We make radio-tag labels from antenna film that runs off a reel. We need an enclosed flip-chip bonder, with a glue station and a bonding station over the web, to stand ahead of our curing and winding machine.

1. Twenty machines a year, from a small special-machine shop. There is no money for moulds or casting patterns, and two fitters build each machine.
2. Build cost: about 50,000 euros.
3. The web is up to 340 mm wide and 0.2 mm thick. It runs left to right, 965 mm above the floor, and leaves with wet glue. Only the outer 20 mm along each edge may be touched from above.
4. Dies are 0.2 mm thick and under 1 g. They arrive face up on tape in 8 inch film frames: 296 mm round, 276 mm over the flats, 1.2 mm thick. Every die of a 200 mm wafer should be within reach.
5. Dies go anywhere in a band at least 220 mm wide, at 600 an hour, within 0.1 mm of their pads. No die sees more than 2.5 N.
6. Body at most 1.5 m wide and 1.45 m deep; 1.75 m high shut, 2.1 m open. The operator's console stands at the right and reaches at most 650 mm past the side wall.
7. At most 700 kg. It is rolled into place, then stands firm.
8. Supply: 220 V single phase, 16 A, and air at 0.5 MPa.
9. No finger reaches moving parts while it runs. A stop must not drop a die or release the web.
10. The operator sees an area of at least 700 by 450 mm. One hand opens the front with less than 50 N, and it stays open.
11. People lean on the front sill with 100 N and pull on the console with 150 N.
12. The glue gives off vapour: at least 100 air changes an hour inside.

**Design reasoning**

**What six seconds a die allows**

600 dies an hour is 6 s each. The bond head's longest trip is 380 mm, from the handover to the far edge of the band. At 500 mm/s, there and back takes 2 × 380/500 = 1.5 s. The lift runs at 100 mm/s: 2 × 12.8 mm at the handover and 2 × 47.6 mm at the web take 1.2 s. That leaves about 3.3 s for ramps, settling, vacuum and camera stops. Glue has to be laid beside this cycle, not inside it.

**Main choices**

| Question | Taken | Alternative | Why it loses |
|---|---|---|---|
| Glue and bonding | Two stations, each with its own slides | One carriage for both heads | Every glue move and stroke adds to the bonding time |
| Drives | Servos on ball screws | Linear motors | They add magnet tracks and scales against the 50,000 euros; screws already give the speed |
| Table | 25 mm aluminium, 1,220 × 1,158 mm, 95 kg | The same in steel, 277 kg | Takes a 600 kg machine to 782 kg |
| Access | Lift-up window | Whole hood hinged at its rear top edge | At the same 64° its front knee rises to 2.42 m |
| Moving the web | Gripper on one bare edge | Full-width driven rollers behind the bonder | They run over wet dies |
| Turning the die | Small flipper | Wafer hung face down over the web, its dies pushed straight off | The wafer hides the pads from the cameras, and no camera can measure the die on its way |

**Turning a die over**

The wafer table brings a die to a fixed ejector. The flipper's axis is 968 mm above the floor and 35 mm behind the die. Its nozzle picks at 937 mm and, half a turn later, offers the die's back at 999 mm, 70 mm further back. The body rests on a stop plate at both ends, so pick and handover repeat. On its way to the web the die passes a camera that looks up through a mirror.

**Pressing with less than 2.5 N**

A servo lift alone could crush a die, so the tip slides 5 mm in a preloaded ball spline against a spring. With 0.5 mm wire, 7.5 mm mean diameter and 8 coils, the rate is 70,000 × 0.5⁴/(8 × 7.5³ × 8) = 0.162 N/mm. Pressed in 1 mm, the spring is 9 mm short of its free length: 1.5 N, plus about 0.1 N of tip weight. Vacuum on the 4 mm shaft takes off 1 N while it is on. At rest the spring is 8 mm short, so the tip is still held down with 1.3 + 0.1 − 1 = 0.4 N. With 6 coils the rate would be 0.216 N/mm, and all 5 mm of give would press with 0.216 × 13 + 0.1 = 2.9 N.

**Holding a wet web**

Two vacuum platens hold the web from below. The gripper takes 50 mm steps, because that is the strip which both the nozzle and the travelling camera reach in X. Its jaws are 120 mm long, so that a pull at one edge doesn't turn the web. A clamp holds the web while the gripper returns. All pads are 16 mm wide and lie on the bare edges, the clamp's without any margin yet.

**What each axis needs**

Moving masses are estimates. Loads are at 5 m/s², and at 2 m/s² for the lift; friction and the inertia of screws and rotors come on top. Rated force is torque × 2π × 0.9/lead.

| Axis | Motor, lead | Needs | Has |
|---|---|---|---|
| Dispenser X | 400 W, 20 mm | 15 kg: 75 N | 367 N |
| Dispenser Y | 200 W, 10 mm | 2.5 kg: 13 N | 361 N |
| Bonder X | 400 W, 10 mm | 22 kg: 110 N | 735 N |
| Bonder Y | 200 W, 10 mm | 6 kg: 30 N | 361 N |
| Bonder lift | 100 W, 2 mm | 1 kg: 12 N | 904 N |
| Travelling camera | 100 W, 20 mm | 2 kg: 10 N | 90 N |
| Wafer X (carries Y) | 100 W, 10 mm | 11 kg: 55 N | 180 N |
| Wafer Y | 100 W, 10 mm | 4 kg: 20 N | 180 N |
| Web feed | 100 W, 6 mm | 1 kg: 5 N, plus web drag | 301 N |
| Glue cam | stepper | 6 N × 4 mm = 0.024 N m | 0.13 N m |
| Flipper | stepper | 0.02 N m, plus seal drag | 0.13 N m |
| Nozzle turn | stepper, belt 1:1 | under 0.001 N m, plus friction | 0.023 N m |

The lift has no brake. With a 2 mm lead, 1 kg turns the screw with only 9.8 × 2/(2π) = 3.1 N mm, which the drag of the preloaded screw should hold. The price is a slow lift.

Head and travelling camera share two rails in one box beam, each with its own screw. This saves a second gantry, but they can't pass each other. The bonder's X rails lie 460 mm apart, outside the nozzle's reach, so the deck can be open where the head goes down.

**Twenty a year, without moulds**

| Pieces | Material | Process, and what it asks |
|---|---|---|
| Frame, 50 × 50 × 4 tube | S235 | Sawn, drilled, welded; shims level the table |
| Cabinet and hood sheets, 1.5 and 2 mm | DC01 | Laser and bend; inside radius of one thickness |
| Table, bed, rail plate, upper and lower beam plates | 6061-T6 | Routed from ground plate, so the faces need no milling |
| Walls, carriages, seats | 6061-T6 | Milled; inner corners rounded for the cutter |
| Spindle, flip shaft | Stainless 303 | Turned and ground |
| Glue cam | 16MnCr5 | Milled, case-hardened |
| Window pane, web port guards | PC | Routed |
| Console tubes | 6063-T6 | Sawn |

The bed, rail plate, shelf, deck and screw supports sit on one round and one diamond pin. The diamond takes up the error in hole distance, so fitters don't align these by hand. Motors, screws, guides, U-rail modules, cylinders, cameras, valves and controls are bought.

**Cables, air and a stop**

Five drag chains serve the dispenser and the bonder; the wafer table and the gripper have free loops. Stop buttons and the window switch open a safety relay, which drops two contactors in series, takes the drives' torque off and vents the air. The vacuum ejectors are fed ahead of the vent valve, so platens and nozzles keep their grip.

**Putting it together**

The frame is welded and coated, then takes the cabinet floor and the loaded backplate from the rear. Posts are screwed to the table from below before it goes on the frame. Wafer table, web path, dispenser and bonder follow, then the hood comes down over them. Two thumb screws free the syringe, and two the film frame.

**Check against the brief**

| Target | Verdict |
|---|---|
| 20 a year, no moulds | Met: no made piece needs one. The two fitters need a hoist for the 95 kg table |
| 50,000 euros | Not costed; ball screws, bought modules and cut stock serve it, but prices and fitters' hours have to be added up before release |
| Web 340 mm, at 965 mm | Not yet safe at 340 mm: the clamp pads end exactly 20 mm from the edges and the exit guides stand exactly 340 mm apart, which leaves nothing for tolerances. The clamp bar has to grow from 332 to 340 mm, with its pads at the ends, and the guides need play. The upper infeed rod clears a level web by 1.8 mm. **Missed** for webs under 320 mm, which the rear clamp pad doesn't reach: it has to slide along its bar, past the screw of the rear guide rod, and lock at the web's edge, the rear guides on the exit plate have to be set to that edge too, and platen holes beside a narrow web have to be covered |
| Whole 200 mm wafer | **Missed**: travel is 150 × 150 mm, so 29 % of the area is out of reach. At the right end the frame is 8 mm from the bonder's front wall. Both wafer modules need 200 mm of travel, with that wall and the ejector's arm laid out again. In the corners of this travel the ejector would stand 100 × √2 = 141 mm from the middle of the ring, whose inner radius is 119 mm, so the control has to keep it within the wafer's circle, homing included |
| Band of 220 mm | To be tested: the needle and the nozzle share 250 mm, but the glue camera sees only 192 mm of it. Pads nearer the front have to be located from their neighbours |
| 600 an hour | To be tested: 2.7 s of moves in 6 s |
| Within 0.1 mm | To be tested; first the errors of screws, cameras and nozzle run-out, and growth by heat, have to be summed |
| 2.5 N on the die | To be tested: 1.6 N at 1 mm of give, without the shock of touchdown. A fault that uses all 5 mm of give presses with 0.162 N/mm × 13 mm + 0.1 N = 2.2 N. Over the web a buffer stops the lift before the give ends; over the flipper there is none, so the drive's limit on following error has to stop it in time, which needs a trial too. The ejector's current is limited to 1 N |
| Body size | Met: 1,328 mm over the hinges, 1,291 mm over handle and air valve, 1,560 mm high, 1.88 m open |
| Console 650 mm | Met: 568 mm |
| 700 kg, rolls and stands | Mass met on a 600 kg estimate. Rolling **missed** on an uneven floor: it is 150 kg a castor on a level one, but a hollow can leave 300 kg each on a diagonal pair rated at 250 kg. Each castor must be rated for at least 700/2 = 350 kg. The foot plates lie 80 mm above the floor, which leaves only 17 mm over a 63 mm wheel for plate and swivel, so a castor of that rating has to be found for this height, or the foot plates laid out again to suit its height and holes. It stands on four levelling feet |
| 220 V, 16 A; air | Current not shown: motors at 1,700 W, 24 V supply and fans make 2,000 W/220 V = 9 A, or 14 A at a power factor of 0.65, but without the losses in motors and drives. The draw of a full cycle has to be worked out. Air met: it is used at up to 0.5 MPa |
| Fingers | To be tested: web slots are 8 mm high, and the window is interlocked. If the axes run on for longer than a hand takes to reach them, the window needs a lock |
| Hold after a stop | To be tested: vacuum stays on; the lift relies on screw drag |
| View | Met: 800 × 546 mm |
| One hand, stays open | To be tested: about 19 N estimated, on two 200 N gas springs |
| Sill, 100 N | To be tested: 70 MPa in the front panel if its whole section shares the push; a push at the top edge also twists it |
| Console, 150 N | To be tested: a pull at the top of the monitor brings 190 N m to the wall bracket, 25 MPa in its gussets; the handle welds on 2 mm sheet need a pull test |
| 100 air changes | To be tested: 2 × 160/1.18 m³ = 271 in free air |

Three more weak spots stay open. The bonder has to park at the right before the dispenser enters the shared strip; these waits have to be planned into the 6 s. The web is drawn by one edge only: its drag has to be worked out, and a second gripper added if the web turns. And since the gripper sits ahead of the bonder, the next machine has to take up the slack; the buyer has yet to say whether it can.

The model that follows doesn't yet contain the changes asked for in the table, and can't be released before they are made.

design.py (build123d, millimetres) builds the pieces and their assembly, and ends with product, the parts list, where each made piece names the folder of its shop programs. Its other words: bodies: what moves as one, the first standing still; joins: how the copies of a body hold; joints: a tree, each at 0 in the pose drawn; stops: copies that meet at the end of a range; loops: pins that close a linkage; couples: gears, screws, belts and cables; followers: pushed along until they touch; springs: their two ends; cables: drawn only; order: each copy with the way it comes from, and how far; show: about six seconds of the product at work; yearly: how many are made in a year; spec: the ratings, loads, sizes and flows of such a product; drives: what moves each axis; tools: tool points with their payload. Part 1 of 7:

FILE: design.py
"""Enclosed flip-chip bonder: a glue station and a bonding station over a web, under a hood with a lift-up window."""
import math
from contextlib import contextmanager
from itertools import product as combine

from build123d import *


class Block:
    """The room that a piece fills in the machine. The piece's own origin is the middle of it."""

    def __init__(self, x, y, z):
        (self.x0, self.x1), (self.y0, self.y1), (self.z0, self.z1) = self.xs, self.ys, self.zs = x, y, z
        self.x, self.y, self.z = (sum(span) / 2 for span in (x, y, z))
        self.dx, self.dy, self.dz = self.size = tuple(high - low for low, high in (x, y, z))
        self.at = Pos(self.x, self.y, self.z)
        self.home = self.at.inverse()


def pair(middle, apart):
    return (middle - apart / 2, middle + apart / 2)


def row(middle, pitch, count):
    return tuple(middle + pitch * (k - (count - 1) / 2) for k in range(count))


def each(x, y, z):
    """All points with these coordinates; each may be one number or several."""
    return list(combine(*(v if isinstance(v, tuple) else (v,) for v in (x, y, z))))


def seat(origin, z, x):
    return Location(Plane(origin=origin, x_dir=x, z_dir=z))


UP, DOWN, RIGHT, LEFT, BACK, FRONT = (0, 0, 1), (0, 0, -1), (1, 0, 0), (-1, 0, 0), (0, 1, 0), (0, -1, 0)
CUT = Mode.SUBTRACT
LEAD_IN = 0.5

# Metric screws: pitch, clearance hole, cap head, counterbore, key
METRIC = {2: (0.4, 2.4, 3.8, 4.4, 1.5), 3: (0.5, 3.4, 5.5, 6.5, 2.5), 4: (0.7, 4.5, 7, 8, 3), 5: (0.8, 5.5, 8.5, 9.5, 4),
          6: (1, 6.6, 10, 11, 5), 8: (1.25, 9, 13, 14, 6), 20: (2.5, 22, 30, 33, 17)}
BUTTON_HEADS = {3: (5.7, 1.65, 2), 4: (7.6, 2.2, 2.5), 5: (9.5, 2.75, 3), 6: (10.5, 3.3, 4)}  # across, high, key
NUTS = {3: (5.5, 2.4), 4: (7, 3.2), 5: (8, 4.7), 6: (10, 5.2), 8: (13, 6.8), 20: (30, 18)}  # across flats, high
LENGTHS = (4, 5, 6, 8, 10, 12, 16, 20, 25, 30, 35, 40, 45, 50, 55, 60, 65, 70, 80, 90)
CLINCH_NUTS, CLINCH_SHANK = {3: (4.2, 6.3, 1.5), 4: (5.4, 7.9, 2)}, 0.9  # hole, across, high
CAP, BUTTON, GRUB, NUT, CLINCH, DOWEL = "Cap screw", "Button screw", "Set screw", "Nut", "Clinch nut", "Dowel"
STANDARDS = {CAP: "ISO4762", BUTTON: "ISO7380", GRUB: "ISO4026", NUT: "ISO4032", CLINCH: "CLINCH", DOWEL: "ISO2338"}
DOWEL_L, DATUM_PIN = {3: 8, 4: 12, 5: 16, 6: 20}, (3, 2.5)  # a rail is pushed against pins that stand lower than its blocks
DIAMOND_PINS = {(6, 20): "Diamond pin", (5, 16): "Diamond pin 5x16", (4, 12): "Diamond pin 4x12", (4, 24): "Diamond pin 4x24"}  # one to each dowelled pair
DIAMOND_GRIP, DIAMOND_LAND, DIAMOND_WAIST = 0.02, 1 / 6, 0.75  # oversize of the p6 shank; the head's lands and its width between the reliefs, over d
DIAMOND_COLLAR, COLLAR_SEAT = (2, 1.8), (2.5, 2)  # wider than the pin by, and thick: the collar lies in a counterbore, shut in by the piece that it locates
THUMB_SCREWS = {"Short thumb screw": 16, "Long thumb screw": 30}

# Servos by watts: flange, pilot, bolt circle, screw, shaft, shaft length, body length, rated and peak N m
SERVOS = {100: (40, 30, 46, 3, 8, 25, 92, 0.32, 0.95), 200: (60, 50, 70, 4, 11, 30, 80, 0.64, 1.9), 400: (60, 50, 70, 4, 14, 30, 99, 1.3, 3.8)}
SERVO_FLANGE, SERVO_RPM, SCREW_EFFICIENCY, PILOT_PLAY = 6, 3000, 0.9, 0.04
# Steppers by frame: pilot, hole pitch, screw, thread depth, shaft, shaft length, body length
STEPPERS = {42: (22, 31, 3, 4.5, 5, 24, 34), 20: (16, 16, 2, 3, 4, 18, 30)}
SHAFT_FLAT = 0.5

# Screw drives: z runs along the screw from the shoulder at its fixed bearing, y is up
JOURNAL, JOURNAL_L, DRIVE_END, DRIVE_END_L, TAIL, TAIL_L = 12, 36, 10, 15, 10, 11
COUPLING_AT, MOTOR_AT, END_PLATE = -53, -84, 12
CIRCLIP_GROOVE = (9.6, 1.1)  # DIN 471
NUT_D, NUT_L, NUT_FLANGE, NUT_HOLES, NUT_SEAT_L = 28, 32, (48, 40, 10), 27, 30
SUPPORT_W, SUPPORT_L, SUPPORT_H, SUPPORT_HOLES, SUPPORT_EAR, SUPPORT_PAD = 60, 24, 25, 46, 30, 10
SCREW_H = SUPPORT_H + SUPPORT_PAD
SUPPORT_PIN = (24, SUPPORT_PAD + 6)  # length, and what stands out through the pad into the block
FLANGED_PILOT, FLANGED_SIDE, FLANGED_HOLES = 34, 42, 32
SEAT_W, SEAT_EAR, SEAT_HOLES, SEAT_PINS, NUT_SEAT_HOLES = 100, 14, 86, 66, (46, 16)
# Ball bearings: bore, outside, width, outside of the inner ring
BEARINGS = {624: (4, 13, 5, 6.9), 696: (6, 15, 5, 8.9), 698: (8, 19, 6, 11.5), 6000: (10, 26, 8, 15.1)}
JOURNAL_GRIP, SHAFT_RELIEF = 0.004, 0.01  # k5 under an inner ring and g6 beside it; outer rings slip into H7
# Guide rails: width, height, hole pitch, screw; blocks: height, width, length, gap below, holes along and across, screw, thread depth
RAILS = {15: (15, 15, 60, 4), 12: (12, 8, 25, 3), 9: (9, 6.5, 20, 3), "9 wide": (18, 7.5, 30, 3)}
BLOCKS = {15: (28, 34, 61, 4.3, 26, 26, 4, 5), 12: (13, 27, 35, 3, 15, 20, 3, 3.5), 9: (10, 20, 29, 2, 10, 15, 3, 3), "9 wide": (12, 30, 39, 3, 12, 21, 3, 3)}
# U-rail modules: width, height, rail height, floor, wall, axis height, screw, drive end, carriage length
MODULES = {46: (86, 46, 35, 10, 15, 23, 15, 10, 100), 20: (40, 20, 17, 5, 7, 12, 6, 5, 46)}
# Their screws: in the base and how far apart; in the carriage, how far apart across and along, thread depth
MODULE_HOLES = {46: (5, 36, 6, 40, 46, 12), 20: (3, 16, 3, 18, 20, 5)}
MODULE_BUFFERS = {46: 36, 20: 17}  # how far apart, either side of the screw
# Drag chains: outside width and height, link pitch
WIDE_CHAIN, CHAIN, SMALL_CHAIN, CHAIN_TONGUE = (62, 24, 33), (40, 20, 25), (26, 12, 16), (16, 3)
# Slotted switches and their flags
SWITCH_HOLES, SWITCH_FOOT, FLAG, FLAG_BLADE, FLAG_HOLES, FLAG_REACH = 19, 3, (20, 1.5, 30), 12, 12, 33
LIMIT, OVERRUN = FLAG_BLADE / 2 + 2, 4  # past the end of its range a slide trips its limit switch after 2, and runs at least 4 to a buffer
BUFFER_RING, STOP_POST = (20, 5), (20, 20)
PROXIMITY, PROXIMITY_HOLES, SENSING_GAP, FLAG_BLOCK = (25, 10, 8), 16, 1, (24, 10, 18)
# Compact cylinders by bore: side, length, hole pitch, rod, thread, stroke
CYLINDERS, ROD_OUT, LONG_ROD_OUT = {25: (40, 43, 28, 12, 6, 20), 20: (36, 32, 25.5, 10, 5, 10)}, 5, 15
SPARE_STROKE = 1  # a pad meets the web this much before its piston bottoms
WEB_PAD = (24, 16, 3)  # pads bear on the bare margins of the web only
ZOOM_LENS, MACRO_LENS, LIGHT_H, SLIT = (40, 190), (30, 110), 12, 3
MACRO_DISTANCE = 65  # the fixed working distance of the telecentric lenses

# Base frame and cabinet
WIDTH, DEPTH = 1300, 1200
FRAME = Block(pair(0, WIDTH), (-580, 598), (92, 690))
TUBE, TUBE_WALL, TUBE_R = 50, 4, 6
FRAME_TUBE = (TUBE, TUBE, TUBE_WALL, TUBE_R)
POST_X, RAIL_Y, RAIL_Z = pair(0, WIDTH - TUBE), pair(FRAME.y, FRAME.dy - TUBE), pair(FRAME.z, FRAME.dz - TUBE)
BAY = Block(pair(0, WIDTH - 2 * TUBE), pair(FRAME.y, FRAME.dy - 2 * TUBE), pair(FRAME.z, FRAME.dz - 2 * TUBE))
CROSS_X = pair(0, 430)
BRACE_IN, BRACE_OUT, BRACE_T = 70, 126, 5
FOOT_PLATE, FOOT_X, CASTOR_X = (240, 86, 12), 585, 475
CASTOR_H, CASTOR_D, CASTOR_TRAIL, CASTOR_HOLES = 80, 63, 20, (70, 50)
PAD, PADS = (80, 36, 10), each(row(0, 500, 3), RAIL_Y, FRAME.z1) + each(CROSS_X, -40, FRAME.z1)
SKIN, SHEET = 1.5, 2
SHEET_EDGE = 0.3  # the cut edges of all metal blanks are brushed to this radius before bending and coating
DOOR = Block((2, 648), (-DEPTH / 2, -581), (100, 686))
HINGE_L, HINGE_D, HINGE_LEAF, DOOR_HINGES, DOOR_OPEN = 55, 10, 3, 344, 180
LATCH_X, LATCH_HOLE, LATCH_THROW, STRIKE = 61, (24, 62), 10, (60, 4)
SIDE_BAY = (BAY.dy - TUBE) / 2
FLOOR = Block(pair(0, BAY.dx - 4), (-570, 590), (BAY.z0, BAY.z0 + SHEET))
REAR_PANEL = (DOOR.dx, SKIN, DOOR.dz)

# Hood
KNEE_Z, ROOF_Z, BROW_Y = 1090, 1540, -90
HOOD_LINE = [(-DEPTH / 2, FRAME.z1), (-DEPTH / 2, KNEE_Z), (BROW_Y, ROOF_Z), (DEPTH / 2, ROOF_Z)]
HOOD = Block(FRAME.xs, pair(0, DEPTH), (FRAME.z1, ROOF_Z))
MIDDLE = Block((-570, 475), HOOD.ys, HOOD.zs)  # between the cheeks
LEFT_CHEEK, RIGHT_CHEEK = Block((HOOD.x0, MIDDLE.x0), HOOD.ys, HOOD.zs), Block((MIDDLE.x1, HOOD.x1), HOOD.ys, HOOD.zs)
SLOPE_L = math.dist(HOOD_LINE[1], HOOD_LINE[2])
SLOPE_ANGLE = math.degrees(math.asin((ROOF_Z - KNEE_Z) / SLOPE_L))
SLOPE = Pos(0, HOOD.y0, KNEE_Z) * Rot(SLOPE_ANGLE, 0, 0)  # y runs up the slope, z out of it
TABLE_Z, WEB_Z, WEB_Y, WEB_T = 725, 965, (-62, 278), 0.2
WEB_PORT = ((-90, 350), (900, 1062))
SIDE_SEAM, SEAM_W = [(-590, 1045), (-95, 1480), (-5, 1480), (-5, 1510)], 3
WEB_SLOT = ((WEB_Y[0] - 10, WEB_Y[1] + 10), pair(WEB_Z, 8))  # too low for a finger
PORT_GUARD, GUARD_RIM, GUARD_PITCH = Block((HOOD.x1 - SHEET - 4, HOOD.x1 - SHEET), (-120, 380), (870, 1092)), 15, 180
RIB_W, RIB_T, RIB_FOOT = 45, 3, 730
ROOF_BEAM, ROOF_BEAMS_Y, ROOF_FLANGE = (60, 30, 2, 3), (87, 445), 25
WINDOW_AXIS = (MIDDLE.x, -10, ROOF_Z + 6)
FRONT_STRIP_Y = (WINDOW_AXIS[1] + 2, ROOF_BEAMS_Y[0] - ROOF_BEAM[0] / 2)
FAN_STRIP_Y = (ROOF_BEAMS_Y[0] + ROOF_BEAM[0] / 2, ROOF_BEAMS_Y[1] - ROOF_BEAM[0] / 2)
REAR_STRIP_Y = (ROOF_BEAMS_Y[1] + ROOF_BEAM[0] / 2, HOOD.y1 - SHEET)
FANS, FAN, FAN_T, FAN_BORE, FAN_HOLES = each(pair(MIDDLE.x, 480), 295, ROOF_Z), 120, 38, 115, 105
SILL_Z, LIP, REAR_FLANGE = 875, 18, 30
LUG, LUGS_Y = (28, 70, 5), (-480, -200, 510)
BUTTON_HOLE = 22.3
LAMP_BUTTONS, PUSH_BUTTONS = each(-610, row(180, 100, 3), 0), each(523, row(328, 100, 4), 0)
SELECTORS, STOP_BUTTON = each(604, row(328, 100, 4), 0), (562, 81, 0)
REAR_STOP = (450, HOOD.y1, 1200)

# Lift-up window
WINDOW_W, BUFFER_H, WINDOW_OPEN = MIDDLE.dx - 8, 3, 64
WINDOW = SLOPE * Pos(MIDDLE.x, SLOPE_L / 2, 0)
SASH_TUBE, SASH_W, STUB_L = (20, 30, 2, 2.5), 970, 52
APERTURE, PANE, WINDOW_SHEET_T = (800, 546), (860, 604, 5), 3
PANE_DEPTH = SHEET + PANE[2]
PANE_SCREWS = each(row(0, 175, 5), pair(0, 574), -PANE_DEPTH) + each(pair(0, 830), row(0, 158, 4), -PANE_DEPTH)
KNEE_MITRE, BROW_MITRE = (90 - SLOPE_ANGLE) / 2, SLOPE_ANGLE / 2
ROOF_HINGES, HANDLE_Z, HANDLE_L = pair(MIDDLE.x, 810), 938, 106
STRUT_FOOT, STRUT_HEAD, BUSH_COLLAR, BUSH_SLEEVE = (195, -170), (515, -18), 13, 11  # gas spring pivots on the slope: the window balances at 20 degrees
STRUT_STROKE, STRUT_LOBE = 250, (200, 50, 22)  # the rib's lobe under a foot: root, tip, rim
INTERLOCK, MAGNET_PAD = (60, -18), (36, 8, 16)  # the pad brings the magnet within 3.5 of the switch, which closes at 5
STRUT_SHUT = math.dist(STRUT_FOOT, STRUT_HEAD)

# Console
ARM_Y, SWIVEL_X, SWIVEL_Z, ARM_Z = -490, 706, 745, 662
ARM_TUBE, ARM_SHORT, ARM_LONG, ELBOW, SOCKET, ELBOW_D, ARM_SWING = (60, 44, 4, 10), 200, 770, 45, 22, 76, (-60, 0)
MAST_X = SWIVEL_X + ARM_SHORT + 2 * ELBOW
MAST_TOP = ARM_Z + ARM_LONG + 2 * ELBOW
ARM_DOUBLER = Block((HOOD.x1 - SHEET - 10, HOOD.x1 - SHEET), pair(ARM_Y, 130), (710, 830))
ARM_FOOT, ARM_GUSSET = Block((530, ARM_DOUBLER.x0), pair(ARM_Y, 76), (TABLE_Z, TABLE_Z + 8)), (100, 5, 90)  # leads the console's weight into the table
SOCKET_PLAY, CROSS_SCREW_Y = 0.2, ARM_Y + 12
PANEL_BOX = Block(pair(MAST_X, 248), (-660, -585), (925, 1197))
PANEL_DOOR = Block(pair(MAST_X, PANEL_BOX.dx + 2 * SKIN), (-665, -645), pair(PANEL_BOX.z, PANEL_BOX.dz + 2 * SKIN))
TOUCH, TOUCH_HOLE, TOUCH_Z, KEY_AT = (232, 177), (221, 166), 1102, (MAST_X + 100, 962)
BOX_SPACER = Block(pair(MAST_X, 24), (PANEL_BOX.y1, ARM_Y - ARM_TUBE[0] / 2), pair(PANEL_BOX.z, 240))
SLEEVE_D = 16
GRAB_D, GRAB_OUT, GRAB_H, GRAB_R, GRAB_Y = 20, 88, 240, 30, -603
TRAY = Block(pair(MAST_X, PANEL_BOX.dx), (-850, -650), (866, 884))
TRAY_ARM_T, TRAY_ARM_Y, TRAY_SCREW_Z = 16, (-642, -622), 966
MONITOR = Block(pair(MAST_X, 440), (-616, -581), (1218, 1519))
MONITOR_BRACKET = Block(pair(MAST_X, 88), (MONITOR.y1, ARM_Y - ELBOW), (1350, MAST_TOP + 28))
VESA, VESA_Z, VESA_T = 75, 1398, 8  # VESA 75

# Table and web path
TABLE = Block(pair(0, 1220), (-570, 588), (FRAME.z1 + PAD[2], TABLE_Z))
BED = Block((-562, 440), (-35, 325), (940, 952))
WALL_POST, WALL_POST_HOLES = (25, 120, BED.z0 - TABLE.z1), 80
BED_POSTS = [(-460, -55), (-460, 230), (-180, 170), (400, -20), (400, 230)]
FEED_LEDGE, CLAMP_LEDGE = ((-480, -108), -118), (325, -95)
PLATEN, PLATENS_X, PLATEN_RIM, CHAMBER_H, SUCTION_PITCH = (258, BED.dy, WEB_Z - BED.z1), pair(-179, 260), 18, 4, 30
SIDE_GUIDE, SIDE_GUIDES_X = (50, 12, 8), (130, 560)
ENTRY_PLATE = Block((BED.x0, -440), BED.ys, (BED.z1, WEB_Z))
EXIT_PLATE = Block((82, 635), (WEB_Y[0] - SIDE_GUIDE[1], WEB_Y[1] + SIDE_GUIDE[1]), ENTRY_PLATE.zs)  # carries the web up to the port
SUCTION_HOLES, PLATEN_LAND = (7, 10), (8, 280)  # a land stands on the bed between each two rows of holes
GROMMET_D = 60
GROMMETS = {"dispenser": (-545, 340), "feed": (-540, -250), "front": (330, -300), "bonder": (500, 480), "bed": (-110, 150)}

# Infeed guide
GUIDE_SIDE, GUIDE_SIDES_Y = Block((-628, -566), pair(0, 10), (BED.z0, 1000)), (WEB_Y[0] - 5, 300)
GUIDE_POST, GUIDE_POST_X = (20, 16, WALL_POST[2]), -590
GUIDE_ROD_D, GUIDE_RODS = 12, ((-580, WEB_Z - 6), (-612, WEB_Z + 8))
GUIDE_SPAN = GUIDE_SIDES_Y[1] - GUIDE_SIDES_Y[0] - GUIDE_SIDE.dy
GUIDE_BAR = Block(pair(-590, 36), pair(sum(GUIDE_SIDES_Y) / 2, GUIDE_SPAN), (986, 998))
EDGE_GUIDE = Block((-622, -570), (WEB_Y[1], WEB_Y[1] + 12), (946, 984))

# Web feed
FEED_SCREW, FEED_RAIL, FEED_X, FEED_RANGE = seat((-425, -95, 974), RIGHT, BACK), 300, -340, (-50, 180)
FEED_BAR = Block((-425, -125), pair(-95, 40), (BED.z1, 962))
GRIPPER, GRIP_Y, JAW_T = Block(pair(FEED_X, 36), (FEED_BAR.y0 - PROXIMITY[2] - SENSING_GAP, -36), (953, 1002)), WEB_Y[0] + WEB_PAD[1] / 2, 10
LOWER_JAW = Block(pair(FEED_X, 120), (WEB_Y[0] - 1, GRIPPER.y1 - 2), (WEB_Z - 5, WEB_Z))  # long jaws keep the web from turning
UPPER_JAW = Block(LOWER_JAW.xs, pair(GRIP_Y, WEB_PAD[1]), (GRIPPER.z1 - LONG_ROD_OUT - JAW_T, GRIPPER.z1 - LONG_ROD_OUT))
JAW_PINS, JAW_PIN_L, THROAT_R = 24, 30, 4.5
WEB_STEP = 50  # the strip that both the nozzle and the travelling camera reach

# Wafer table and ejector
PICK_X, PICK_Y, WAFER_Z = -65, -210, 936
WAFER_X, WAFER_Y, WAFER_TRAVEL, WAFER_RAIL = -115, -160, 150, 270
CROSS_PLATE, WAFER_FLAG_Y = Block((WAFER_X - 73, WAFER_X + 43), pair(PICK_Y, WAFER_RAIL), (771, 783)), -135
WAFER_CARRIER = Block(pair(WAFER_X, 270), pair(WAFER_Y, 120), (829, 841))
RING_PLATE, WAFER_WALL_T = Block(pair(WAFER_X, 270), pair(WAFER_Y, 290), (905, 917)), 12
RING_D, RING_LIP, RING_BORE, RING_HOLES = 270, 244, 238, 182  # the bore clears the ejector with both axes on their buffers
FILM_FRAME, FRAME_PINS = (296, 276, 250, 1.2), (90, 136)  # 8 inch film frame: outside, flats, inside, thick; its two pins: apart, from the middle
FRAME_SEAT_Z, FRAME_MAGNET, MAGNET_CIRCLE = WAFER_Z - 2, (8, 3), 258  # the frame lies below the lip and so draws its tape tight
FRAME_MAGNETS = [Rot(0, 0, angle) * Pos(MAGNET_CIRCLE / 2, 0, FRAME_SEAT_Z - RING_PLATE.z1 - FRAME_MAGNET[1]) for angle in range(0, 360, 60)]
FRAME_CLAMP, FRAME_CLAMP_SCREW = Block((142, 172), pair(0, 10), (0, 23)), 158  # out from the ring's middle: the frame lifts out past the screw's head
EJECTOR_ARM = Block(pair(PICK_X, 40), (PICK_Y - 20, 90), (850, 865))
EJECTOR_POST = Block(EJECTOR_ARM.xs, (30, 90), (TABLE.z1, EJECTOR_ARM.z0))
CAP_GAP, NEEDLE_GAP, PICK_GAP, EJECTOR_PORT, EJECTOR_SOCKET = 0.2, 0.8, 0.8, (0, 18, 28), (0, 16, 12)  # cap and needle lie under the tape, the flip nozzle over the die
EJECTOR_LIFT = NEEDLE_GAP + PICK_GAP  # the needle meets its stop as the die meets the nozzle

# Work clamp and inspection camera
CLAMP_X, CLAMP_POSTS_Y, CLAMP_RODS = 357, pair(sum(WEB_Y) / 2, 386), 200
CLAMP_BRIDGE = Block(pair(CLAMP_X, 44), (CLAMP_POSTS_Y[0] - 10, CLAMP_POSTS_Y[1] + 10), (1030, 1050))
CLAMP_POST = (CLAMP_BRIDGE.dx, 20, CLAMP_BRIDGE.z0 - BED.z1)
CLAMP_ROD_L, BUSH_FLANGE, BUSH_HOLES = 80, (28, 5), 20 / math.sqrt(2)
CLAMP_BAR_Z = WEB_Z + CYLINDERS[25][5] - SPARE_STROKE + WEB_PAD[2]
CLAMP_BAR = Block(pair(CLAMP_X, 24), pair(CLAMP_BRIDGE.y, 332), (CLAMP_BAR_Z, CLAMP_BAR_Z + 12))
INSPECT_AT, INSPECT_POST_Y, INSPECT_Z, INSPECT_POST, INSPECT_ROD = (420, 150, WEB_Z + MACRO_DISTANCE), 308, 1110, (16, 190), (12, 110)
INSPECT_LINK = Block(pair(INSPECT_AT[0], 28), (262, 324), pair(INSPECT_Z, 24))
INSPECT_SEAT = Block(pair(INSPECT_AT[0], 44), (120, 200), pair(INSPECT_Z, 20))

# Dispensing station
GLUE_X, GLUE_X_RANGE, GLUE_Y_RANGE = -326, (-176, 174), (0, 250)
RAIL_PLATE = Block((-610, 72), pair(440, 170), (BED.z0, 955))
RAIL_PLATE_POSTS = [(x, RAIL_PLATE.y) for x in (-500, -260, -20)]
GLUE_RAIL_L, GLUE_RAIL_X, GLUE_RAILS_Y, GLUE_BLOCKS = 520, -335, pair(RAIL_PLATE.y, 130), 90
RAIL_SPACER, RAIL_SHOULDER = (GLUE_RAIL_L, 20, 42), 3
SPACER_SCREW_L = 50  # the same M6 as in the support blocks
GLUE_SCREW, GLUE_THREAD, GLUE_NUT_X = seat((-462, RAIL_PLATE.y, RAIL_PLATE.z1 + SCREW_H), RIGHT, BACK), 509, GLUE_X + 59
GLUE_CARRIAGE = Block((GLUE_X - 135, GLUE_X + 105), (343, 525), (1025, 1037))
GLUE_SWITCH_RAIL = Block((GLUE_X + GLUE_X_RANGE[0] - 16, GLUE_X + GLUE_X_RANGE[1] + 16), (329, GLUE_RAILS_Y[0] - RAIL_SPACER[1] / 2), (986, 998))
RISER = Block(pair(GLUE_X, 86), (360, 490), (GLUE_CARRIAGE.z1, 1062))
MODULE_ARM = Block((GLUE_X - 72, RISER.x1), (24, RISER.y1), (RISER.z1, 1077))
GLUE_MODULE, GLUE_MODULE_RAIL, SADDLE_Y = seat((GLUE_X, 420, MODULE_ARM.z1 + MODULES[46][5]), FRONT, RIGHT), 400, 90
MODULE_SWITCH_RAIL = Block((MODULE_ARM.x0, GLUE_X - 45), (SADDLE_Y - 30, SADDLE_Y + 280), (MODULE_ARM.z1, 1095))
SADDLE = Block((MODULE_SWITCH_RAIL.x + 1, GLUE_X + 56), (22, 125), (1123, 1133))
X_TRAY = Block((-610, -120), (516, 594), (RAIL_PLATE.z1, 975))
X_CHAIN_Y, X_CHAIN_END, X_CHAIN_START = 558, GLUE_X - 90, -560
X_CHAIN_LOOP = X_CHAIN_END + (GLUE_X_RANGE[1] + OVERRUN) / 2 + 4  # the upper run shortens by half the travel, and has 4 left at the buffer
Y_TRAY = Block(pair(GLUE_X - 110, 50), (10, 420), (GLUE_CARRIAGE.z1, 1055))
Y_CHAIN_END, Y_CHAIN_LOOP, Y_CHAIN_START = 36, 20, 325
CHAIN_BAR = Block((Y_TRAY.x0 + 3, SADDLE.x0 + 36), pair(Y_CHAIN_END + 8, 20), (SADDLE.z1, 1139))
DISPENSER_X_CHAIN = (WIDE_CHAIN, (GLUE_CARRIAGE.z1 - X_TRAY.z0 - SHEET) / 2, X_CHAIN_LOOP - X_CHAIN_START, X_CHAIN_LOOP - X_CHAIN_END)
DISPENSER_Y_CHAIN = (CHAIN, (CHAIN_BAR.z1 - Y_TRAY.z0 - SHEET) / 2, Y_CHAIN_START - Y_CHAIN_LOOP, Y_CHAIN_END - Y_CHAIN_LOOP)

# Glue head
NEEDLE, GLUE_LIFT = (GLUE_X + 89, -10, WEB_Z + 8.5), 8
HEAD_PLATE = Block((SADDLE.x1 - 10, SADDLE.x1), (-26, 72), (1000, SADDLE.z0))
CAM_AT, CAM_D, CAM_T, CAM_L, ROLLER_SPACER = (HEAD_PLATE.x1 + 1, 28, 1033), 24, 6, 13, 3.5
NEEDLE_RAIL_L, NEEDLE_RAIL_Z = 87, 1046
GLUE_SLIDE, SLIDE_LEG_Y, SLIDE_ARM_Z = Block((HEAD_PLATE.x1 + 10, HEAD_PLATE.x1 + 18), (-28, 58), (1015, 1075)), 8, 1050.5
SYRINGE_D, SYRINGE_HOLDER, SYRINGE_HOLDERS_Z = 19, (40, 36, 10), (1022, 1068)
HOLDER_JAWS, HOLDER_SCREW_X = (4, 8), 19  # the thin jaw bends
SYRINGE_FLANGE_Z, HEIGHT_SCREW_Y = 106, 14  # the flange rests on a locked screw, which sets the needle's height
GLUE_SPRING_Y, GLUE_SPRING_Z, GLUE_SPRING = 52, (1010, 1068), (0.6, 6, 40, 36)  # wire, outside, coils, free length
SPRING_POST_D = 4
GLUE_CAMERA = (GLUE_X + 93, 48, WEB_Z + MACRO_DISTANCE)
CAMERA_BLOCK = Block((HEAD_PLATE.x1, GLUE_X + 118), (10, 70), (1103, 1113))

# Bonding station
BOND_X_RANGE, BOND_Y, BOND_Y_RANGE, BOND_LIFT = (0, 120), 32, (-172, 208), 48
GLUE_ZONE, BOND_PARK = 45, 115  # the dispenser passes its zone switch only while the bonder stands on its park switch
DECK, DECK_NOSE, DECK_WALL_T = Block((0, 290), (-245, 350), (992, 1012)), (-42, -152), 20
DECK_BAY = (125, (-85, 285))  # lets the bond head down to the web all along its traverse
DECK_STEP_X, DECK_STEP = 70, 2  # between nose and bay the raised nozzle and its die pass over a step
REAR_WALL = Block(DECK.xs, (DECK.y1 - DECK_WALL_T, DECK.y1), (TABLE.z1, DECK.z0))
FRONT_WALL = Block((156, DECK.x1), pair(-140, DECK_WALL_T), REAR_WALL.zs)
ANGLE_SUPPORT = Block((DECK.x1 - DECK_WALL_T, DECK.x1), (DECK.y0, FRONT_WALL.y0), REAR_WALL.zs)
DECK_WALLS = {"Rear wall": (REAR_WALL, each(pair(REAR_WALL.x, 230), REAR_WALL.y, DECK.z0)), "Front wall": (FRONT_WALL, each(pair(FRONT_WALL.x, 100), FRONT_WALL.y, DECK.z0)),
              "Angle support": (ANGLE_SUPPORT, each(ANGLE_SUPPORT.x, pair(ANGLE_SUPPORT.y, 44), DECK.z0))}
BOND_RAIL_L, BOND_RAILS_Y, BOND_BLOCKS = 280, (-160, 300), 70  # both rails lie outside the nozzle's reach
SHELF, SHELF_POSTS = Block((75, 400), (355, 590), (BED.z0, 960)), [(125, 480), (350, 480)]
BOND_SCREW, BOND_THREAD, BOND_NUT_X = seat((309, 410, SHELF.z1 + SCREW_H), LEFT, FRONT), 209, 141
BEAM = Block((15, 155), (-200, 357), (1052, 1120))  # between the lower and the upper plate
LOWER_PLATE = Block((BEAM.x0, 206), (BEAM.y0, 445), (1040, BEAM.z0))
UPPER_PLATE = Block((BEAM.x0, 160), (BEAM.y0, 417), (BEAM.z1, 1130))
BEAM_RAIL_L, BEAM_RAILS_X, BEAM_RAIL_Y = 520, (28, 142), 75
BEAM_SCREWS_X, BEAM_SCREW_Z, BEAM_THREAD = (57, 113), 1096, BEAM.dy - 2 * END_PLATE
BEAM_MOTOR_PLATE = Block(BEAM.xs, (UPPER_PLATE.y1, UPPER_PLATE.y1 + END_PLATE), (BEAM.z0, UPPER_PLATE.z1))
BEAM_SWITCH_RAIL = Block((146, 172), (-160, 335), (1103, BEAM.z1))
HEAD_CARRIAGE, HEAD_BLOCKS = Block((10, 158), pair(BOND_Y, 80), (1065, 1075)), 44
HEAD_NUT_SEAT = Block((HEAD_CARRIAGE.x0, 88), pair(BOND_Y, NUT_SEAT_L), (HEAD_CARRIAGE.z1, 1117))
HEAD_FLANGE = Block((HEAD_CARRIAGE.x0, 26), HEAD_CARRIAGE.ys, HEAD_NUT_SEAT.zs)  # of the nut seat: it stands on the carriage and carries the Z slide
DUCT_PLATE = Block((142, 202), (-150, 400), (1114, UPPER_PLATE.z1 + SHEET))
CHAIN_POST, HEAD_CHAIN_X, HEAD_CHAIN_LOOP, HEAD_CHAIN_ENDS = (12, 36, 32), (185, 85), 230, (-120, BOND_Y + 89)
CHAIN_BRACKET = Block((160, 200), (385, 586), (LOWER_PLATE.z0 - 4, LOWER_PLATE.z0))
BOND_CHAIN_Y, BOND_CHAIN_LOOP, BOND_CHAIN_ENDS = 555, 252, (170, CHAIN_BRACKET.x + 8)
BONDER_X_CHAIN = (WIDE_CHAIN, (CHAIN_BRACKET.z1 - SHELF.z1) / 2, *(BOND_CHAIN_LOOP - x for x in BOND_CHAIN_ENDS))
BONDER_Y_CHAIN = (CHAIN, (HEAD_CHAIN_X[0] - HEAD_CHAIN_X[1]) / 2, *(HEAD_CHAIN_LOOP - y for y in HEAD_CHAIN_ENDS))

# Z slide
Z_WALL, Z_WINDOW = Block((-2, HEAD_CARRIAGE.x0), pair(BOND_Y, 124), (HEAD_CARRIAGE.z0, 1345)), (pair(BOND_Y, 30), (1160, 1248))
Z_SIDE, Z_KNEE, Z_CROWN = Block((Z_WALL.x1, 112), pair(0, 10), (1141, Z_WALL.z1)), 1245, 72
Z_FLOOR = Block(Z_SIDE.xs, Z_WALL.ys, (1133, Z_SIDE.z0))
Z_SHELF = (60, Z_WALL.dy - 2 * Z_SIDE.dy, END_PLATE)
LIFT_SCREW, LIFT_THREAD = seat((Z_WALL.x1 + Z_SHELF[0] / 2, BOND_Y, Z_WALL.z1 + MOTOR_AT), DOWN, LEFT), 110
LIFT_RAIL_L, LIFT_RAILS, LIFT_RAIL_Z = 110, 64, 1200
LOW_LIMIT = FLAG_BLADE / 2 + 0.5  # trips 48.5 down; the buffer in the window stops the slide between 49 and 51, and the nozzle gives way until 51.6
LIFT_NUT_SEAT = Block((-14, 62), pair(BOND_Y, 50), (1212, 1212 + NUT_SEAT_L))
LIFT_CARRIAGE, LIFT_SHOULDER = Block((-24, LIFT_NUT_SEAT.x0), pair(BOND_Y, 96), (1071, 1250)), 1204

# Bond head
NOZZLE_AT, NOZZLE_L, NOZZLE_GIVE = (PICK_X, BOND_Y, 1012), 10, 5
HEAD_BLOCK, HEAD_EAR_T = Block((PICK_X - 14, LIFT_CARRIAGE.x0), pair(BOND_Y, 28), (LIFT_CARRIAGE.z0, LIFT_CARRIAGE.z0 + 30)), 4
BELT_PITCH, BELT_W, PULLEY_TEETH, BELT_TEETH = 2.032, 3.2, 20, 50
PULLEY_D, BELT_CENTRES, BELT_Z = PULLEY_TEETH * BELT_PITCH / math.pi - 0.5, (BELT_TEETH - PULLEY_TEETH) * BELT_PITCH / 2, 10.5
SPINDLE_NOSE, SPINDLE_L, TIP_COLLAR, TIP_SPIGOT = (16, 25), 48, (10, 12), 6.8
TIP_SPRING, TIP_SPRING_L = (0.5, 8, 8, 20), 12  # wire, outside, coils, free length: 1.3 to 2.1 N, of which the vacuum on the shaft takes 1
SPINDLE_JOURNALS, BEARING_SLEEVE = ((0, BEARINGS[696][2]), (HEAD_BLOCK.dz - BEARINGS[696][2], HEAD_BLOCK.dz)), (12, 14.95)
# Preloaded ball spline 4: shaft, length, nut, stop ring, keyway; its plain tail is a gap seal in the spindle
SPLINE_D, SPLINE_L, SPLINE_NUT, SPLINE_RING, SPLINE_KEYWAY, SPLINE_TAIL = 4, 50, (10, 16), (7, 1), (2, 1.2, 6), 3.94
SPLINE_SOCKET, SPLINE_FLAT, TIP_SCREW_Z = 13, 1.7, 3  # the shaft's end in the tip holder
TIP_HOLDER_L = TIP_COLLAR[1] + TIP_SPRING_L - NOZZLE_GIVE
SPINDLE_BORES = (SPLINE_NUT, (8, 23), (SPLINE_D, 38))  # diameter and depth: for the nut, the stop ring and the tail

# Flipper
FLIP_OFFSET, FLIP_Z = 35, 968
FLIP_Y = PICK_Y + FLIP_OFFSET
FLIP_BODY = Block((PICK_X - 8, PICK_X + 18), (PICK_Y - 8, FLIP_Y + 8), pair(FLIP_Z, 16))
SHAFT_SEAT = Block((-40, 0), pair(FLIP_Y, 36), (950, DECK.z0))
FLIP_SHAFT, FLIP_SHAFT_ENDS, FLIP_COUPLING_X, SEAL_SEAT = 8, (-22, 103), 64, (11, 2.4)
FLIP_JOURNALS, FLIP_FLAT = ((0, BEARINGS[698][2]), (SHAFT_SEAT.dx - BEARINGS[698][2], SHAFT_SEAT.dx)), (FLIP_SHAFT / 2 - SHAFT_FLAT, pair(-14, 6))
RUNNING_SEAL_D, BEARING_RELIEF, SEAL_WASHER = 11.3, (16.1, 2.2), (8.4, 16, 1.6)  # a running seal is squeezed by 8 %; its washer lies 0.6 behind the inner ring
FLIP_MOTOR_SEAT = Block((80, 90), pair(FLIP_Y, 46), (945, DECK.z0))
FLIP_SEAT_SCREWS_Y = pair(FLIP_Y - 3, 12)  # in front of the bonder's rail
VANE_X, VANE_D, DIE_T = 15, 32, 0.2
FLIP_TIP = (PICK_X, PICK_Y, WAFER_Z + DIE_T + PICK_GAP)
FLIP_NOZZLE_L = FLIP_BODY.z0 - FLIP_TIP[2]
STOP_PLATE, STOP_NOTCH, STOP_HOLES = Block((SHAFT_SEAT.x0 - 14, SHAFT_SEAT.x0), SHAFT_SEAT.ys, (SHAFT_SEAT.z0, FLIP_BODY.z0)), (20, FLIP_Z - 12.5), 27
HANDOVER, TOUCHDOWN, PRESS = 2 * FLIP_Z - FLIP_TIP[2] + DIE_T - NOZZLE_AT[2], WEB_Z + WEB_T + DIE_T - NOZZLE_AT[2], 1  # strokes of the Z slide

# Die camera: it looks up through a mirror, on the nozzle's way from the flipper to the web
MIRROR_AT, MIRROR, MIRROR_NECK = (PICK_X, -100, 965), 30, 3
DIE_LENS_CLAMP = Block((44, 56), (MIRROR_AT[1] - 32, MIRROR_AT[1] + 28), (MIRROR_AT[2] - 20, DECK.z0))

# Fixed and travelling camera
CAMERA_WALL, CAMERA_WALLS_Y = Block((-12, 105), pair(0, 10), (DECK.z1, 1165)), (-240, -215)
CAMERA_MOUNT = Block((-24, CAMERA_WALL.x0), (DECK.y0, -205), (DECK.z1, 1205))
FIXED_CLAMP, FIXED_LENS_Z = Block((PICK_X - 34, CAMERA_MOUNT.x0), (DECK.y0, PICK_Y + 25), (1178, 1188)), 1062
CABLE_COVER = Block((110, 220), (DECK.y0 - SKIN, -218), (DECK.z0 + 2, 1080))
LOOK_Y, LOOK_RANGE, LOOK_CAMERA = 102, (-92, 208), (-135, 32, 1110)
LOOK_CARRIAGE, LOOK_EAR_Y = Block((-99, LOWER_PLATE.x1), pair(LOOK_Y, 40), HEAD_CARRIAGE.zs), LOOK_Y + 6
LOOK_FLAG_Y = LOOK_Y - BLOCKS[12][4] / 2  # the flag's screws lie either side of the block's front screw
LOOK_NUT_SEAT = Block(pair(BEAM_SCREWS_X[1], 62), pair(LOOK_Y, NUT_SEAT_L), HEAD_NUT_SEAT.zs)
LOOK_SIDE = Block((LOOK_CARRIAGE.x0 - 10, LOOK_CARRIAGE.x0), (7, LOOK_CARRIAGE.y1), (1050, 1215))
LOOK_CLAMP = Block((LOOK_CAMERA[0] - 33, LOOK_SIDE.x0), pair(LOOK_CAMERA[1], 50), (LOOK_SIDE.z1 - 10, LOOK_SIDE.z1))
LOOK_SHIELD = Block((LOOK_CLAMP.x0 + 12, LOOK_SIDE.x1), (LOOK_SIDE.y0 - 4, LOOK_SIDE.y0), LOOK_SIDE.zs)
CHAIN_SEAT = Block((178, 204), (LOOK_EAR_Y, LOOK_CARRIAGE.y1), (LOOK_CARRIAGE.z1, 1088))
LOOK_CHAIN_LOOP, LOOK_CHAIN_ENDS = 230, (85, CHAIN_SEAT.y1)
GAP_SWITCH_Y, GAP_TRIP = LOOK_CARRIAGE.y0 + 12, 3  # trips 4 before the bond head meets the buffer of the camera carriage
CAMERA_CHAIN = (SMALL_CHAIN, (CHAIN_SEAT.z1 - BEAM.z0) / 2, *(LOOK_CHAIN_LOOP - y for y in LOOK_CHAIN_ENDS))

# Electrics and air
BACKPLATE, BACKPLATE_T = Block(pair(0, 1080), (200, 230), (FLOOR.z1, BAY.z1 - 5)), 3
PLATE_BRACKET, BRACKET_SLOT, BRACKET_SCREWS = Block(pair(0, 50), (BACKPLATE.y0 - 30, BACKPLATE.y0), (BAY.z1 - 28, BAY.z1)), (5, 9), (28, BAY.z1 - 19)
UPPER_ROW, DUCT_Z, LOWER_ROW = 520, 385, 280
SERVO_DRIVE, SERVO_DRIVES_X = (40, 150, 130), row(-270, 55, 9)
STEP_DRIVER, STEP_DRIVERS_X = (28, 100, 75), row(55, 45, 3)
COIL_DRIVER_X = 150
VISION_PC, VISION_PC_X, MAINS_FILTER, MAINS_FILTER_X = (70, 160, 150), 450, (55, 90, 45), 480
DIN_RAIL, DIN_RAIL_X, DUCT = (880, 35, 7.5), -80, (1000, 40, 50)  # rail to EN 60715
DIN_UNITS = {"PLC": (-380, (260, 90, 85)), "Light controller": (-200, (60, 90, 80)), "Power supply": (-110, (60, 124, 115)), "Safety relay": (-50, (45, 100, 110)),
             "Contactor": ((0, 50), (45, 78, 85)), "Terminal strip": (160, (160, 50, 45)), "Fan breaker": (266, (18, 84, 72)), "Breaker": (310, (36, 84, 72))}
BOARD, BOARD_X, BOARD_HOLES, STANDOFF_H = (120, 70, 1.6), 260, (110, 60), 10
REAR_FITTINGS, REAR_EARTH = each(155, SKIN / 2, (-60, -160)), (80, -SKIN / 2, -160)  # on a rear panel
MANIFOLD = Block((-432, -306), (-5, 55), (TABLE.z1, TABLE.z1 + 50))
VALVES, VALVE_PITCH = ("platen 1", "platen 2", "web grip", "work clamp", "flipper", "syringe", "bond nozzle", "ejector"), 12
REGULATOR_AT = (-420, -470, TABLE.z1)  # just behind the sill, where a hand reaches it
DUMP_VALVE_AT, DUMP_VALVE, AIR_PORT_H = (REGULATOR_AT[0], -390, TABLE.z1), (30, 50, 70), 58

# Cables and hoses, with the corners of their ways
MAINS, EARTH, MOTOR_CABLE, ENCODER_CABLE = (8, "black rubber"), (4, "green plastic"), (5, "dark grey plastic"), (5, "grey plastic")
CONTROL_CABLE, SENSOR_CABLE, HOSE, AIR_LINE = (4, "grey plastic"), (3, "black plastic"), (4, "light blue plastic"), (8, "light blue plastic")
SUPPLY_CABLE = (8, "grey plastic")  # 2 x 1.5 mm2: the whole 24 V load, ahead of the fuses
CABLE_BEND, LANE_PITCH, TRUNK_Y, TRUNK_Z, OVERPASS_Z, TABLE_RUN_Z = 3.2, 5.5, -10, 590, 664, 850
CASES = {"Servo drive": SERVO_DRIVE, "Stepper driver": STEP_DRIVER, "Coil driver": STEP_DRIVER, "Vision PC": VISION_PC, "Mains filter": MAINS_FILTER, **{name: size for name, (_, size) in DIN_UNITS.items()}}
BOARD_INLET, BOARD_OUTLETS = (-36, 26, 0), each(row(0, 16, 6), -26, 0)
FRAME_EARTH, TABLE_EARTH, HOOD_EARTH, DOOR_EARTH = (CROSS_X[1], -60, BAY.z1), (570, 420, TABLE.z1), (HOOD.x1 - SHEET, 440, 820), (550, 310, 400)
DISPENSER_RISE_X, BONDER_RISE_X, BEAM_RISE_X, OVER_MOTORS_Z = -625, 50, 130, 1185
UNDER_DUCT, BEAM_TURN_Y, CAMERA_TURN_Y, LIFT_RISE_Y, LIFT_ARCH_Z = (186, 1117), -175, -60, 103, 1375
LIFT_CABLE_HOLE = (66, 1153)
WAFER_LOOP = (-300, -430, 805)


# ---------------------------------------------------------------- Features


def box(x, y, z, mode=Mode.ADD):
    """A box between these limits."""
    with Locations((sum(x) / 2, sum(y) / 2, sum(z) / 2)):
        Box(abs(x[1] - x[0]), abs(y[1] - y[0]), abs(z[1] - z[0]), mode=mode)


def rod(d, start, way, length, mode=Mode.ADD):
    with Locations(Plane(origin=start, z_dir=way).location):
        Cylinder(d / 2, length, align=(Align.CENTER, Align.CENTER, Align.MIN), mode=mode)


def outline(points, plane=Plane.XY):
    """A sketch through corners (u, v), rounded where a radius follows."""
    with BuildSketch(plane) as sketch:
        turn = sum(a[0] * b[1] - a[1] * b[0] for a, b in zip(points, [*points[1:], points[0]]))
        Polygon(*[p[:2] for p in (points if turn > 0 else points[::-1])], align=None)
        for u, v, radius in (p for p in points if len(p) > 2 and p[2]):
            fillet(sketch.vertices().sort_by_distance((u, v, 0))[0], radius)
    return sketch.sketch


def oblong(u, v, radius=0):
    return [(u[0], v[0], radius), (u[1], v[0], radius), (u[1], v[1], radius), (u[0], v[1], radius)]


def hexagon(flats):
    return [(flats / math.sqrt(3) * math.cos(k * math.pi / 3), flats / math.sqrt(3) * math.sin(k * math.pi / 3)) for k in range(6)]


def prism(axis, points, span, mode=Mode.ADD):
    """An outline in (y, z), (x, z) or (x, y), extruded along the third axis."""
    plane = {"x": Plane.YZ.offset(min(span)), "y": Plane.XZ.offset(-max(span)), "z": Plane.XY.offset(min(span))}[axis]
    add(extrude(outline(points, plane), abs(span[1] - span[0]), mode=Mode.PRIVATE), mode=mode)


def turned(profile, start=(0, 0, 0), way=UP, mode=Mode.ADD):
    """A profile of (diameter, height), revolved about its axis."""
    shape = revolve(outline([(d / 2, *rest) for d, *rest in profile], Plane.XZ), Axis.Z, mode=Mode.PRIVATE)
    add(Plane(origin=start, z_dir=way).location * shape, mode=mode)


def inset(line, by):
    """The open line moved sideways; positive is to its left."""
    ways = [(Vector(b) - Vector(a)).normalized() for a, b in zip(line, line[1:])]
    left = [Vector(-w.Y, w.X) for w in ways]
    moves = [(a + b) * (by / (1 + a.dot(b))) for a, b in zip([left[0], *left], [*left, left[-1]])]
    return [(p[0] + m.X, p[1] + m.Y) for p, m in zip(line, moves)]


def folded(axis, line, thick, span):
    """Sheet bent along a line, to an inside radius of one thickness; it lies left of the line, or right if thick is negative."""
    inward = [((b[0] - a[0]) * (c[1] - b[1]) - (b[1] - a[1]) * (c[0] - b[0])) * thick > 0 for a, b, c in zip(line, line[1:], line[2:])]
    near = [0, *(abs(thick) * (2 if i else 1) for i in inward), 0]
    far = [0, *(abs(thick) * (1 if i else 2) for i in inward), 0]
    prism(axis, [(*p, r) for p, r in zip(line, near)] + [(*p, r) for p, r in zip(inset(line, thick), far)][::-1], span)


def pan(width, length, depth, thick):
    """A sheet on z = 0 with four flanges folded up and relieved corners."""
    relief = 2.5 * thick
    for axis, a, b in (("y", width / 2, length / 2), ("x", length / 2, width / 2)):
        folded(axis, [(-a, depth), (-a, 0), (a, 0), (a, depth)], thick, (relief - b, b - relief))


def bore(d, mouth, way, depth, lead=LEAD_IN):
    """A reamed or bored seat with its lead-in chamfer."""
    turned([(0, 0), (d + 2 * lead, 0), (d, lead), (d, depth), (0, depth)], mouth, way, CUT)


def drilled(d, mouth, way, depth):
    """A blind hole that ends in the drill's point."""
    turned([(0, 0), (d, 0), (d, depth), (0, depth + d / 2 * math.tan(math.radians(20)))], mouth, way, CUT)


def screw_holes(name):
    """The hole series of a piece: the clearance holes, counterbores, threads and dowel holes of the joints that it takes part in."""
    for kind, d, start, way, length in HOLES[name]:
        if kind == "pilot":
            drilled(d, start, way, length)
        else:
            rod(d, start, way, length, CUT)


def servo(watts):
    side, pilot, circle, screw, shaft, _, length = SERVOS[watts][:7]
    prism("z", oblong(pair(0, side), pair(0, side), 3), (-length, 0))
    with Locations((0, 0, -SERVO_FLANGE - length / 2)), PolarLocations(circle / 2 + 10 - screw, 4, 45):
        Box(20, 30, length, mode=CUT)
    turned(oblong((side - 3, 2 * side), (22 - length, 23 - length)), mode=CUT)  # seam of the encoder's cap
    rod(pilot - PILOT_PLAY, (0, 0, 0), UP, 3)
    for z in (10 - length, 36 - length):  # keyed sockets for encoder and power
        box(pair(0, 16), (side / 2 - 1, side / 2 + 2), pair(z, 16))
    turned([(0, 3), (shaft + 0.1, 3), (shaft + 0.1, -12), (side / 2 + 1, -12), (side / 2 + 1, 30 - length), (0, 30 - length)], mode=CUT)


def servo_rotor(watts):
    side, _, _, _, shaft, out, length = SERVOS[watts][:7]
    turned([(0, out), (shaft - 1, out), (shaft, out - 0.5), (shaft, -12.05), (side / 2, -12.05), (side / 2, 30.05 - length), (0, 30.05 - length)])


def stepper(side):
    pilot, _, _, _, shaft, _, length = STEPPERS[side]
    prism("z", oblong(pair(0, side), pair(0, side), side / 14), (-length, 0))
    rod(pilot - PILOT_PLAY, (0, 0, 0), UP, 1.5)
    turned([(0, 2), (shaft + 0.1, 2), (shaft + 0.1, -7), (side / 2 + 1, -7), (side / 2 + 1, 7 - length), (0, 7 - length)], mode=CUT)
    box(pair(0, 10), pair(0, 6), (-length - 4, -length))  # keyed socket


def stepper_rotor(side):
    shaft, out, length = STEPPERS[side][4:]
    turned([(0, out), (shaft - 0.6, out), (shaft, out - 0.3), (shaft, -7.05), (side / 2, -7.05), (side / 2, 7.05 - length), (0, 7.05 - length)])
    box(pair(0, shaft), (shaft / 2 - SHAFT_FLAT, shaft), (4, out), CUT)


def coupling(outside, half, driven, driving):
    """Two clamp hubs with the disc packs between; the motor's bore is at -z."""
    turned([(driving + 1, -half), (outside, -half), (outside, -3), (outside - 6, -3), (outside - 6, -1.5), (outside, -1.5), (outside, 1.5), (outside - 6, 1.5), (outside - 6, 3),
            (outside, 3), (outside, half), (driven + 1, half), (driven, half - 0.5), (driven, 0), (driving, 0), (driving, 0.5 - half)])
    for z in pair(0, half + 3):  # slits and the sockets of the clamp screws
        box((0, outside), pair(0, 1), pair(z, half - 3), CUT)
        rod(4, (0.36 * outside, 4, z), BACK, outside, CUT)


def ball_screw(d, length, tail=True):
    end = -JOURNAL_L - DRIVE_END_L
    (groove, wide), z = CIRCLIP_GROOVE, length + BEARINGS[6000][2]
    far = [(TAIL, length), (TAIL, z), (groove, z), (groove, z + wide), (TAIL, z + wide), (TAIL, length + TAIL_L - 0.5), (TAIL - 1, length + TAIL_L), (0, length + TAIL_L)] if tail else [(0, length)]
    turned([(0, end), (DRIVE_END - 1, end), (DRIVE_END, end + 0.5), (DRIVE_END, -JOURNAL_L), (JOURNAL, -JOURNAL_L), (JOURNAL, 0), (d, 0), (d, length - 0.5), (d - 1, length), *far])


def ball_nut(d):
    across, flats, thick = NUT_FLANGE
    turned([(d + 0.1, -thick), (across, -thick), (across, 0), (NUT_D - PILOT_PLAY, 0), (NUT_D - PILOT_PLAY, NUT_L), (d + 0.1, NUT_L)])
    for side in (-1, 1):
        box(pair(0, across), (side * flats / 2, side * across), (-thick, 0), CUT)


def support_body():
    w, ear = SUPPORT_W / 2, SUPPORT_EAR - SUPPORT_H
    prism("z", [(-w, -SUPPORT_H), (w, -SUPPORT_H), (w, ear), (17, ear), (17, 18), (-17, 18), (-17, ear), (-w, ear)], (-SUPPORT_L, 0))

def contact_pair(room=False):
    """Inner rings and ball rows of two angular-contact bearings with their lock nut, or the room for them."""
    play = 0.05 * room
    rows = [p for z in (-4, -15) for p in ((18 + play, z + play), (24 + play, z - 1 + play), (24 + play, z - 4 - play), (18 + play, z - 5 - play))]
    if room:
        turned([(0, 0), (18 + play, 0), *rows, (18 + play, -SUPPORT_L), (0, -SUPPORT_L)], mode=CUT)
    else:
        turned([(JOURNAL, 0), (18, 0), *rows, (18, -SUPPORT_L - 1), (21, -SUPPORT_L - 1), (21, -SUPPORT_L - 9), (JOURNAL, -SUPPORT_L - 9)])


def inner_ring(number):
    d, _, wide, split = BEARINGS[number]
    turned(oblong((d, split), (0, wide)))


def outer_ring(number):
    _, d, wide, split = BEARINGS[number]
    turned([(split + 0.04, 0), (d - 0.6, 0), (d, 0.3), (d, wide - 0.3), (d - 0.6, wide), (split + 0.04, wide)])


def rail(size, length, play=0, mode=Mode.ADD):
    w, h = RAILS[size][0] / 2 + play, RAILS[size][1]
    half = [(w, 0), (w, 0.45 * h + play), (w - h / 9, 0.58 * h), (w - h / 9, 0.68 * h), (w, 0.8 * h - play), (w, h + play)]
    prism("x", half + [(-y, z) for y, z in half[::-1]], pair(0, length), mode)


def guide_block(size):
    high, wide, length, gap = BLOCKS[size][:4]
    box(pair(0, 0.65 * length), pair(0, wide), (gap, high))
    box(pair(0, length), pair(0, wide - 1), (gap, high - 0.6))  # end caps and wipers
    rail(size, length, 0.05, CUT)


def module(size, length, watts):
    """U-rail with its end plate, bearing housing and motor bracket."""
    wide, high, rail_h, floor, wall, axis, screw, _, _ = MODULES[size]
    side, pilot = SERVOS[watts][:2]
    box(pair(0, wide), (-axis, rail_h - axis), (0, length))
    box(pair(0, wide - 2 * wall), (floor - axis, high), (0, length), CUT)
    for span in ((length, length + END_PLATE), (-SUPPORT_L, 0)):
        box(pair(0, wide), (-axis, high - axis - 2), span)
    box(pair(0, side), pair(0, 40), (MOTOR_AT, -SUPPORT_L))
    box(pair(0, side), pair(0, side), (MOTOR_AT, MOTOR_AT + END_PLATE))
    box(pair(0, 32), (-16, 20), (MOTOR_AT + END_PLATE, -SUPPORT_L - 6), CUT)
    rod(pilot, (0, 0, MOTOR_AT), UP, END_PLATE, CUT)
    rod(screw + 0.1, (0, 0, -JOURNAL_L), UP, JOURNAL_L + length + 9, CUT)
    rod(screw + 5.1, (0, 0, -18.05), UP, 12.1, CUT)


def module_screw(size, length):
    (d, end), tip = MODULES[size][6:8], -JOURNAL_L - DRIVE_END_L
    turned([(0, tip), (end, tip), (end, -JOURNAL_L), (d, -JOURNAL_L), (d, -18), (d + 5, -18), (d + 5, -6), (d, -6), (d, length + 8), (0, length + 8)])


def module_carriage(size):
    wide, high, _, floor, wall, axis, screw, _, length = MODULES[size]
    box(pair(0, wide - 2 * wall - 0.1), (floor - axis + 0.1, high - axis), pair(0, 0.75 * length))
    box(pair(0, wide - 2 * wall - 1), (floor - axis + 1, high - axis - 2), pair(0, length))
    Cylinder(screw / 2 + 0.05, length, mode=CUT)


def drag_chain(kind, radius, fixed_run, moving_run, lying):
    """Lies on z = 0 and turns up round x = 0; both runs point to -x and end in a tongue."""
    wide, high, pitch = kind
    (tongue, thick), middle, band = CHAIN_TONGUE, radius + high / 2, (wide - {62: 50, 40: 30, 26: 18}[wide]) / 2
    start, length = (0, fixed_run) if lying else (fixed_run, math.pi * radius + moving_run)
    run, z = (fixed_run, 0) if lying else (moving_run, 2 * radius)
    count = round(length / pitch)

    def along(s):
        turn = min(max(s - fixed_run, 0) / radius, math.pi)
        return Pos(0, 0, middle) * Rot(0, -math.degrees(turn), 0) * Pos(s - fixed_run - turn * radius, 0, -radius)

    for y in pair(0, wide - band):
        box((-run, 0), pair(y, band), (z, z + high))
        if not lying:
            add(revolve(outline(oblong(pair(y, band), (0, high)), Plane.YZ), Axis((0, 0, middle), FRONT), 180, mode=Mode.PRIVATE))
    box((-run - tongue, 1 - run), pair(0, wide), (z, z + thick))
    with Locations([along(start + (k + 0.5) * length / count) for k in range(count)]), Locations((0, 0, 1.5 - high / 2), (0, 0, high / 2 - 1.5)):
        Box(0.55 * pitch, wide - band, 2)  # cross bars
    with Locations([along(start + k * length / count) for k in range(1, count)]), Locations((0, -wide / 2, 0), (0, wide / 2, 0)):
        Box(2, band, high + 2, mode=CUT)  # joints between the links


def cylinder(size):
    side, length, _, piston_rod, _, stroke = CYLINDERS[size]
    prism("z", oblong(pair(0, side), pair(0, side), 3), (0, length))
    turned([(0, 0), (piston_rod + 0.1, 0), (piston_rod + 0.1, 8), (size, 8), (size, 16 + stroke), (0, 16 + stroke)], mode=CUT)


def cylinder_rod(size, out=ROD_OUT):
    _, _, _, piston_rod, _, stroke = CYLINDERS[size]
    turned([(0, -out), (piston_rod, -out), (piston_rod, 8 + stroke), (size - 0.1, 8 + stroke), (size - 0.1, 16 + stroke), (0, 16 + stroke)])


def lens(d, length):
    """Filter thread M26 below, C-mount above."""
    rings = [p for z in (0.2 * length, 0.4 * length, 0.75 * length) for p in ((d, z), (d - 2, z), (d - 2, z + 2), (d, z + 2))]
    turned([(0, 0), (22, 0), (22, -4), (26, -4), (26, 0), (d - 0.04, 0), *[(a - 0.04, z) for a, z in rings], (d - 0.04, length), (25.4, length), (25.4, length + 4), (0, length + 4)])


def tube(section, length, start=0, end=0):
    """Rectangular tube along x, its top face that long; the ends lean by the mitre angles."""
    w, h, wall, radius = section
    prism("x", oblong(pair(0, w), pair(0, h), radius), pair(0, length))
    prism("x", oblong(pair(0, w - 2 * wall), pair(0, h - 2 * wall), radius - wall), pair(0, length), CUT)
    for side, mitre in ((-1, start), (1, end)):
        if mitre:
            x = side * length / 2
            prism("y", [(x, h / 2), (x, -h / 2), (x - side * h * math.tan(math.radians(mitre)), -h / 2)], pair(0, w), CUT)


def vent(section):
    """Lets the air out of a tube that is welded shut."""
    rod(4, (20, 0, -section[1] / 2), UP, section[2], CUT)


def slots(axis, centres, length, width, span):
    for u, v in centres:
        prism(axis, oblong(pair(u, length), pair(v, width), width / 2 - 0.5), span, CUT)
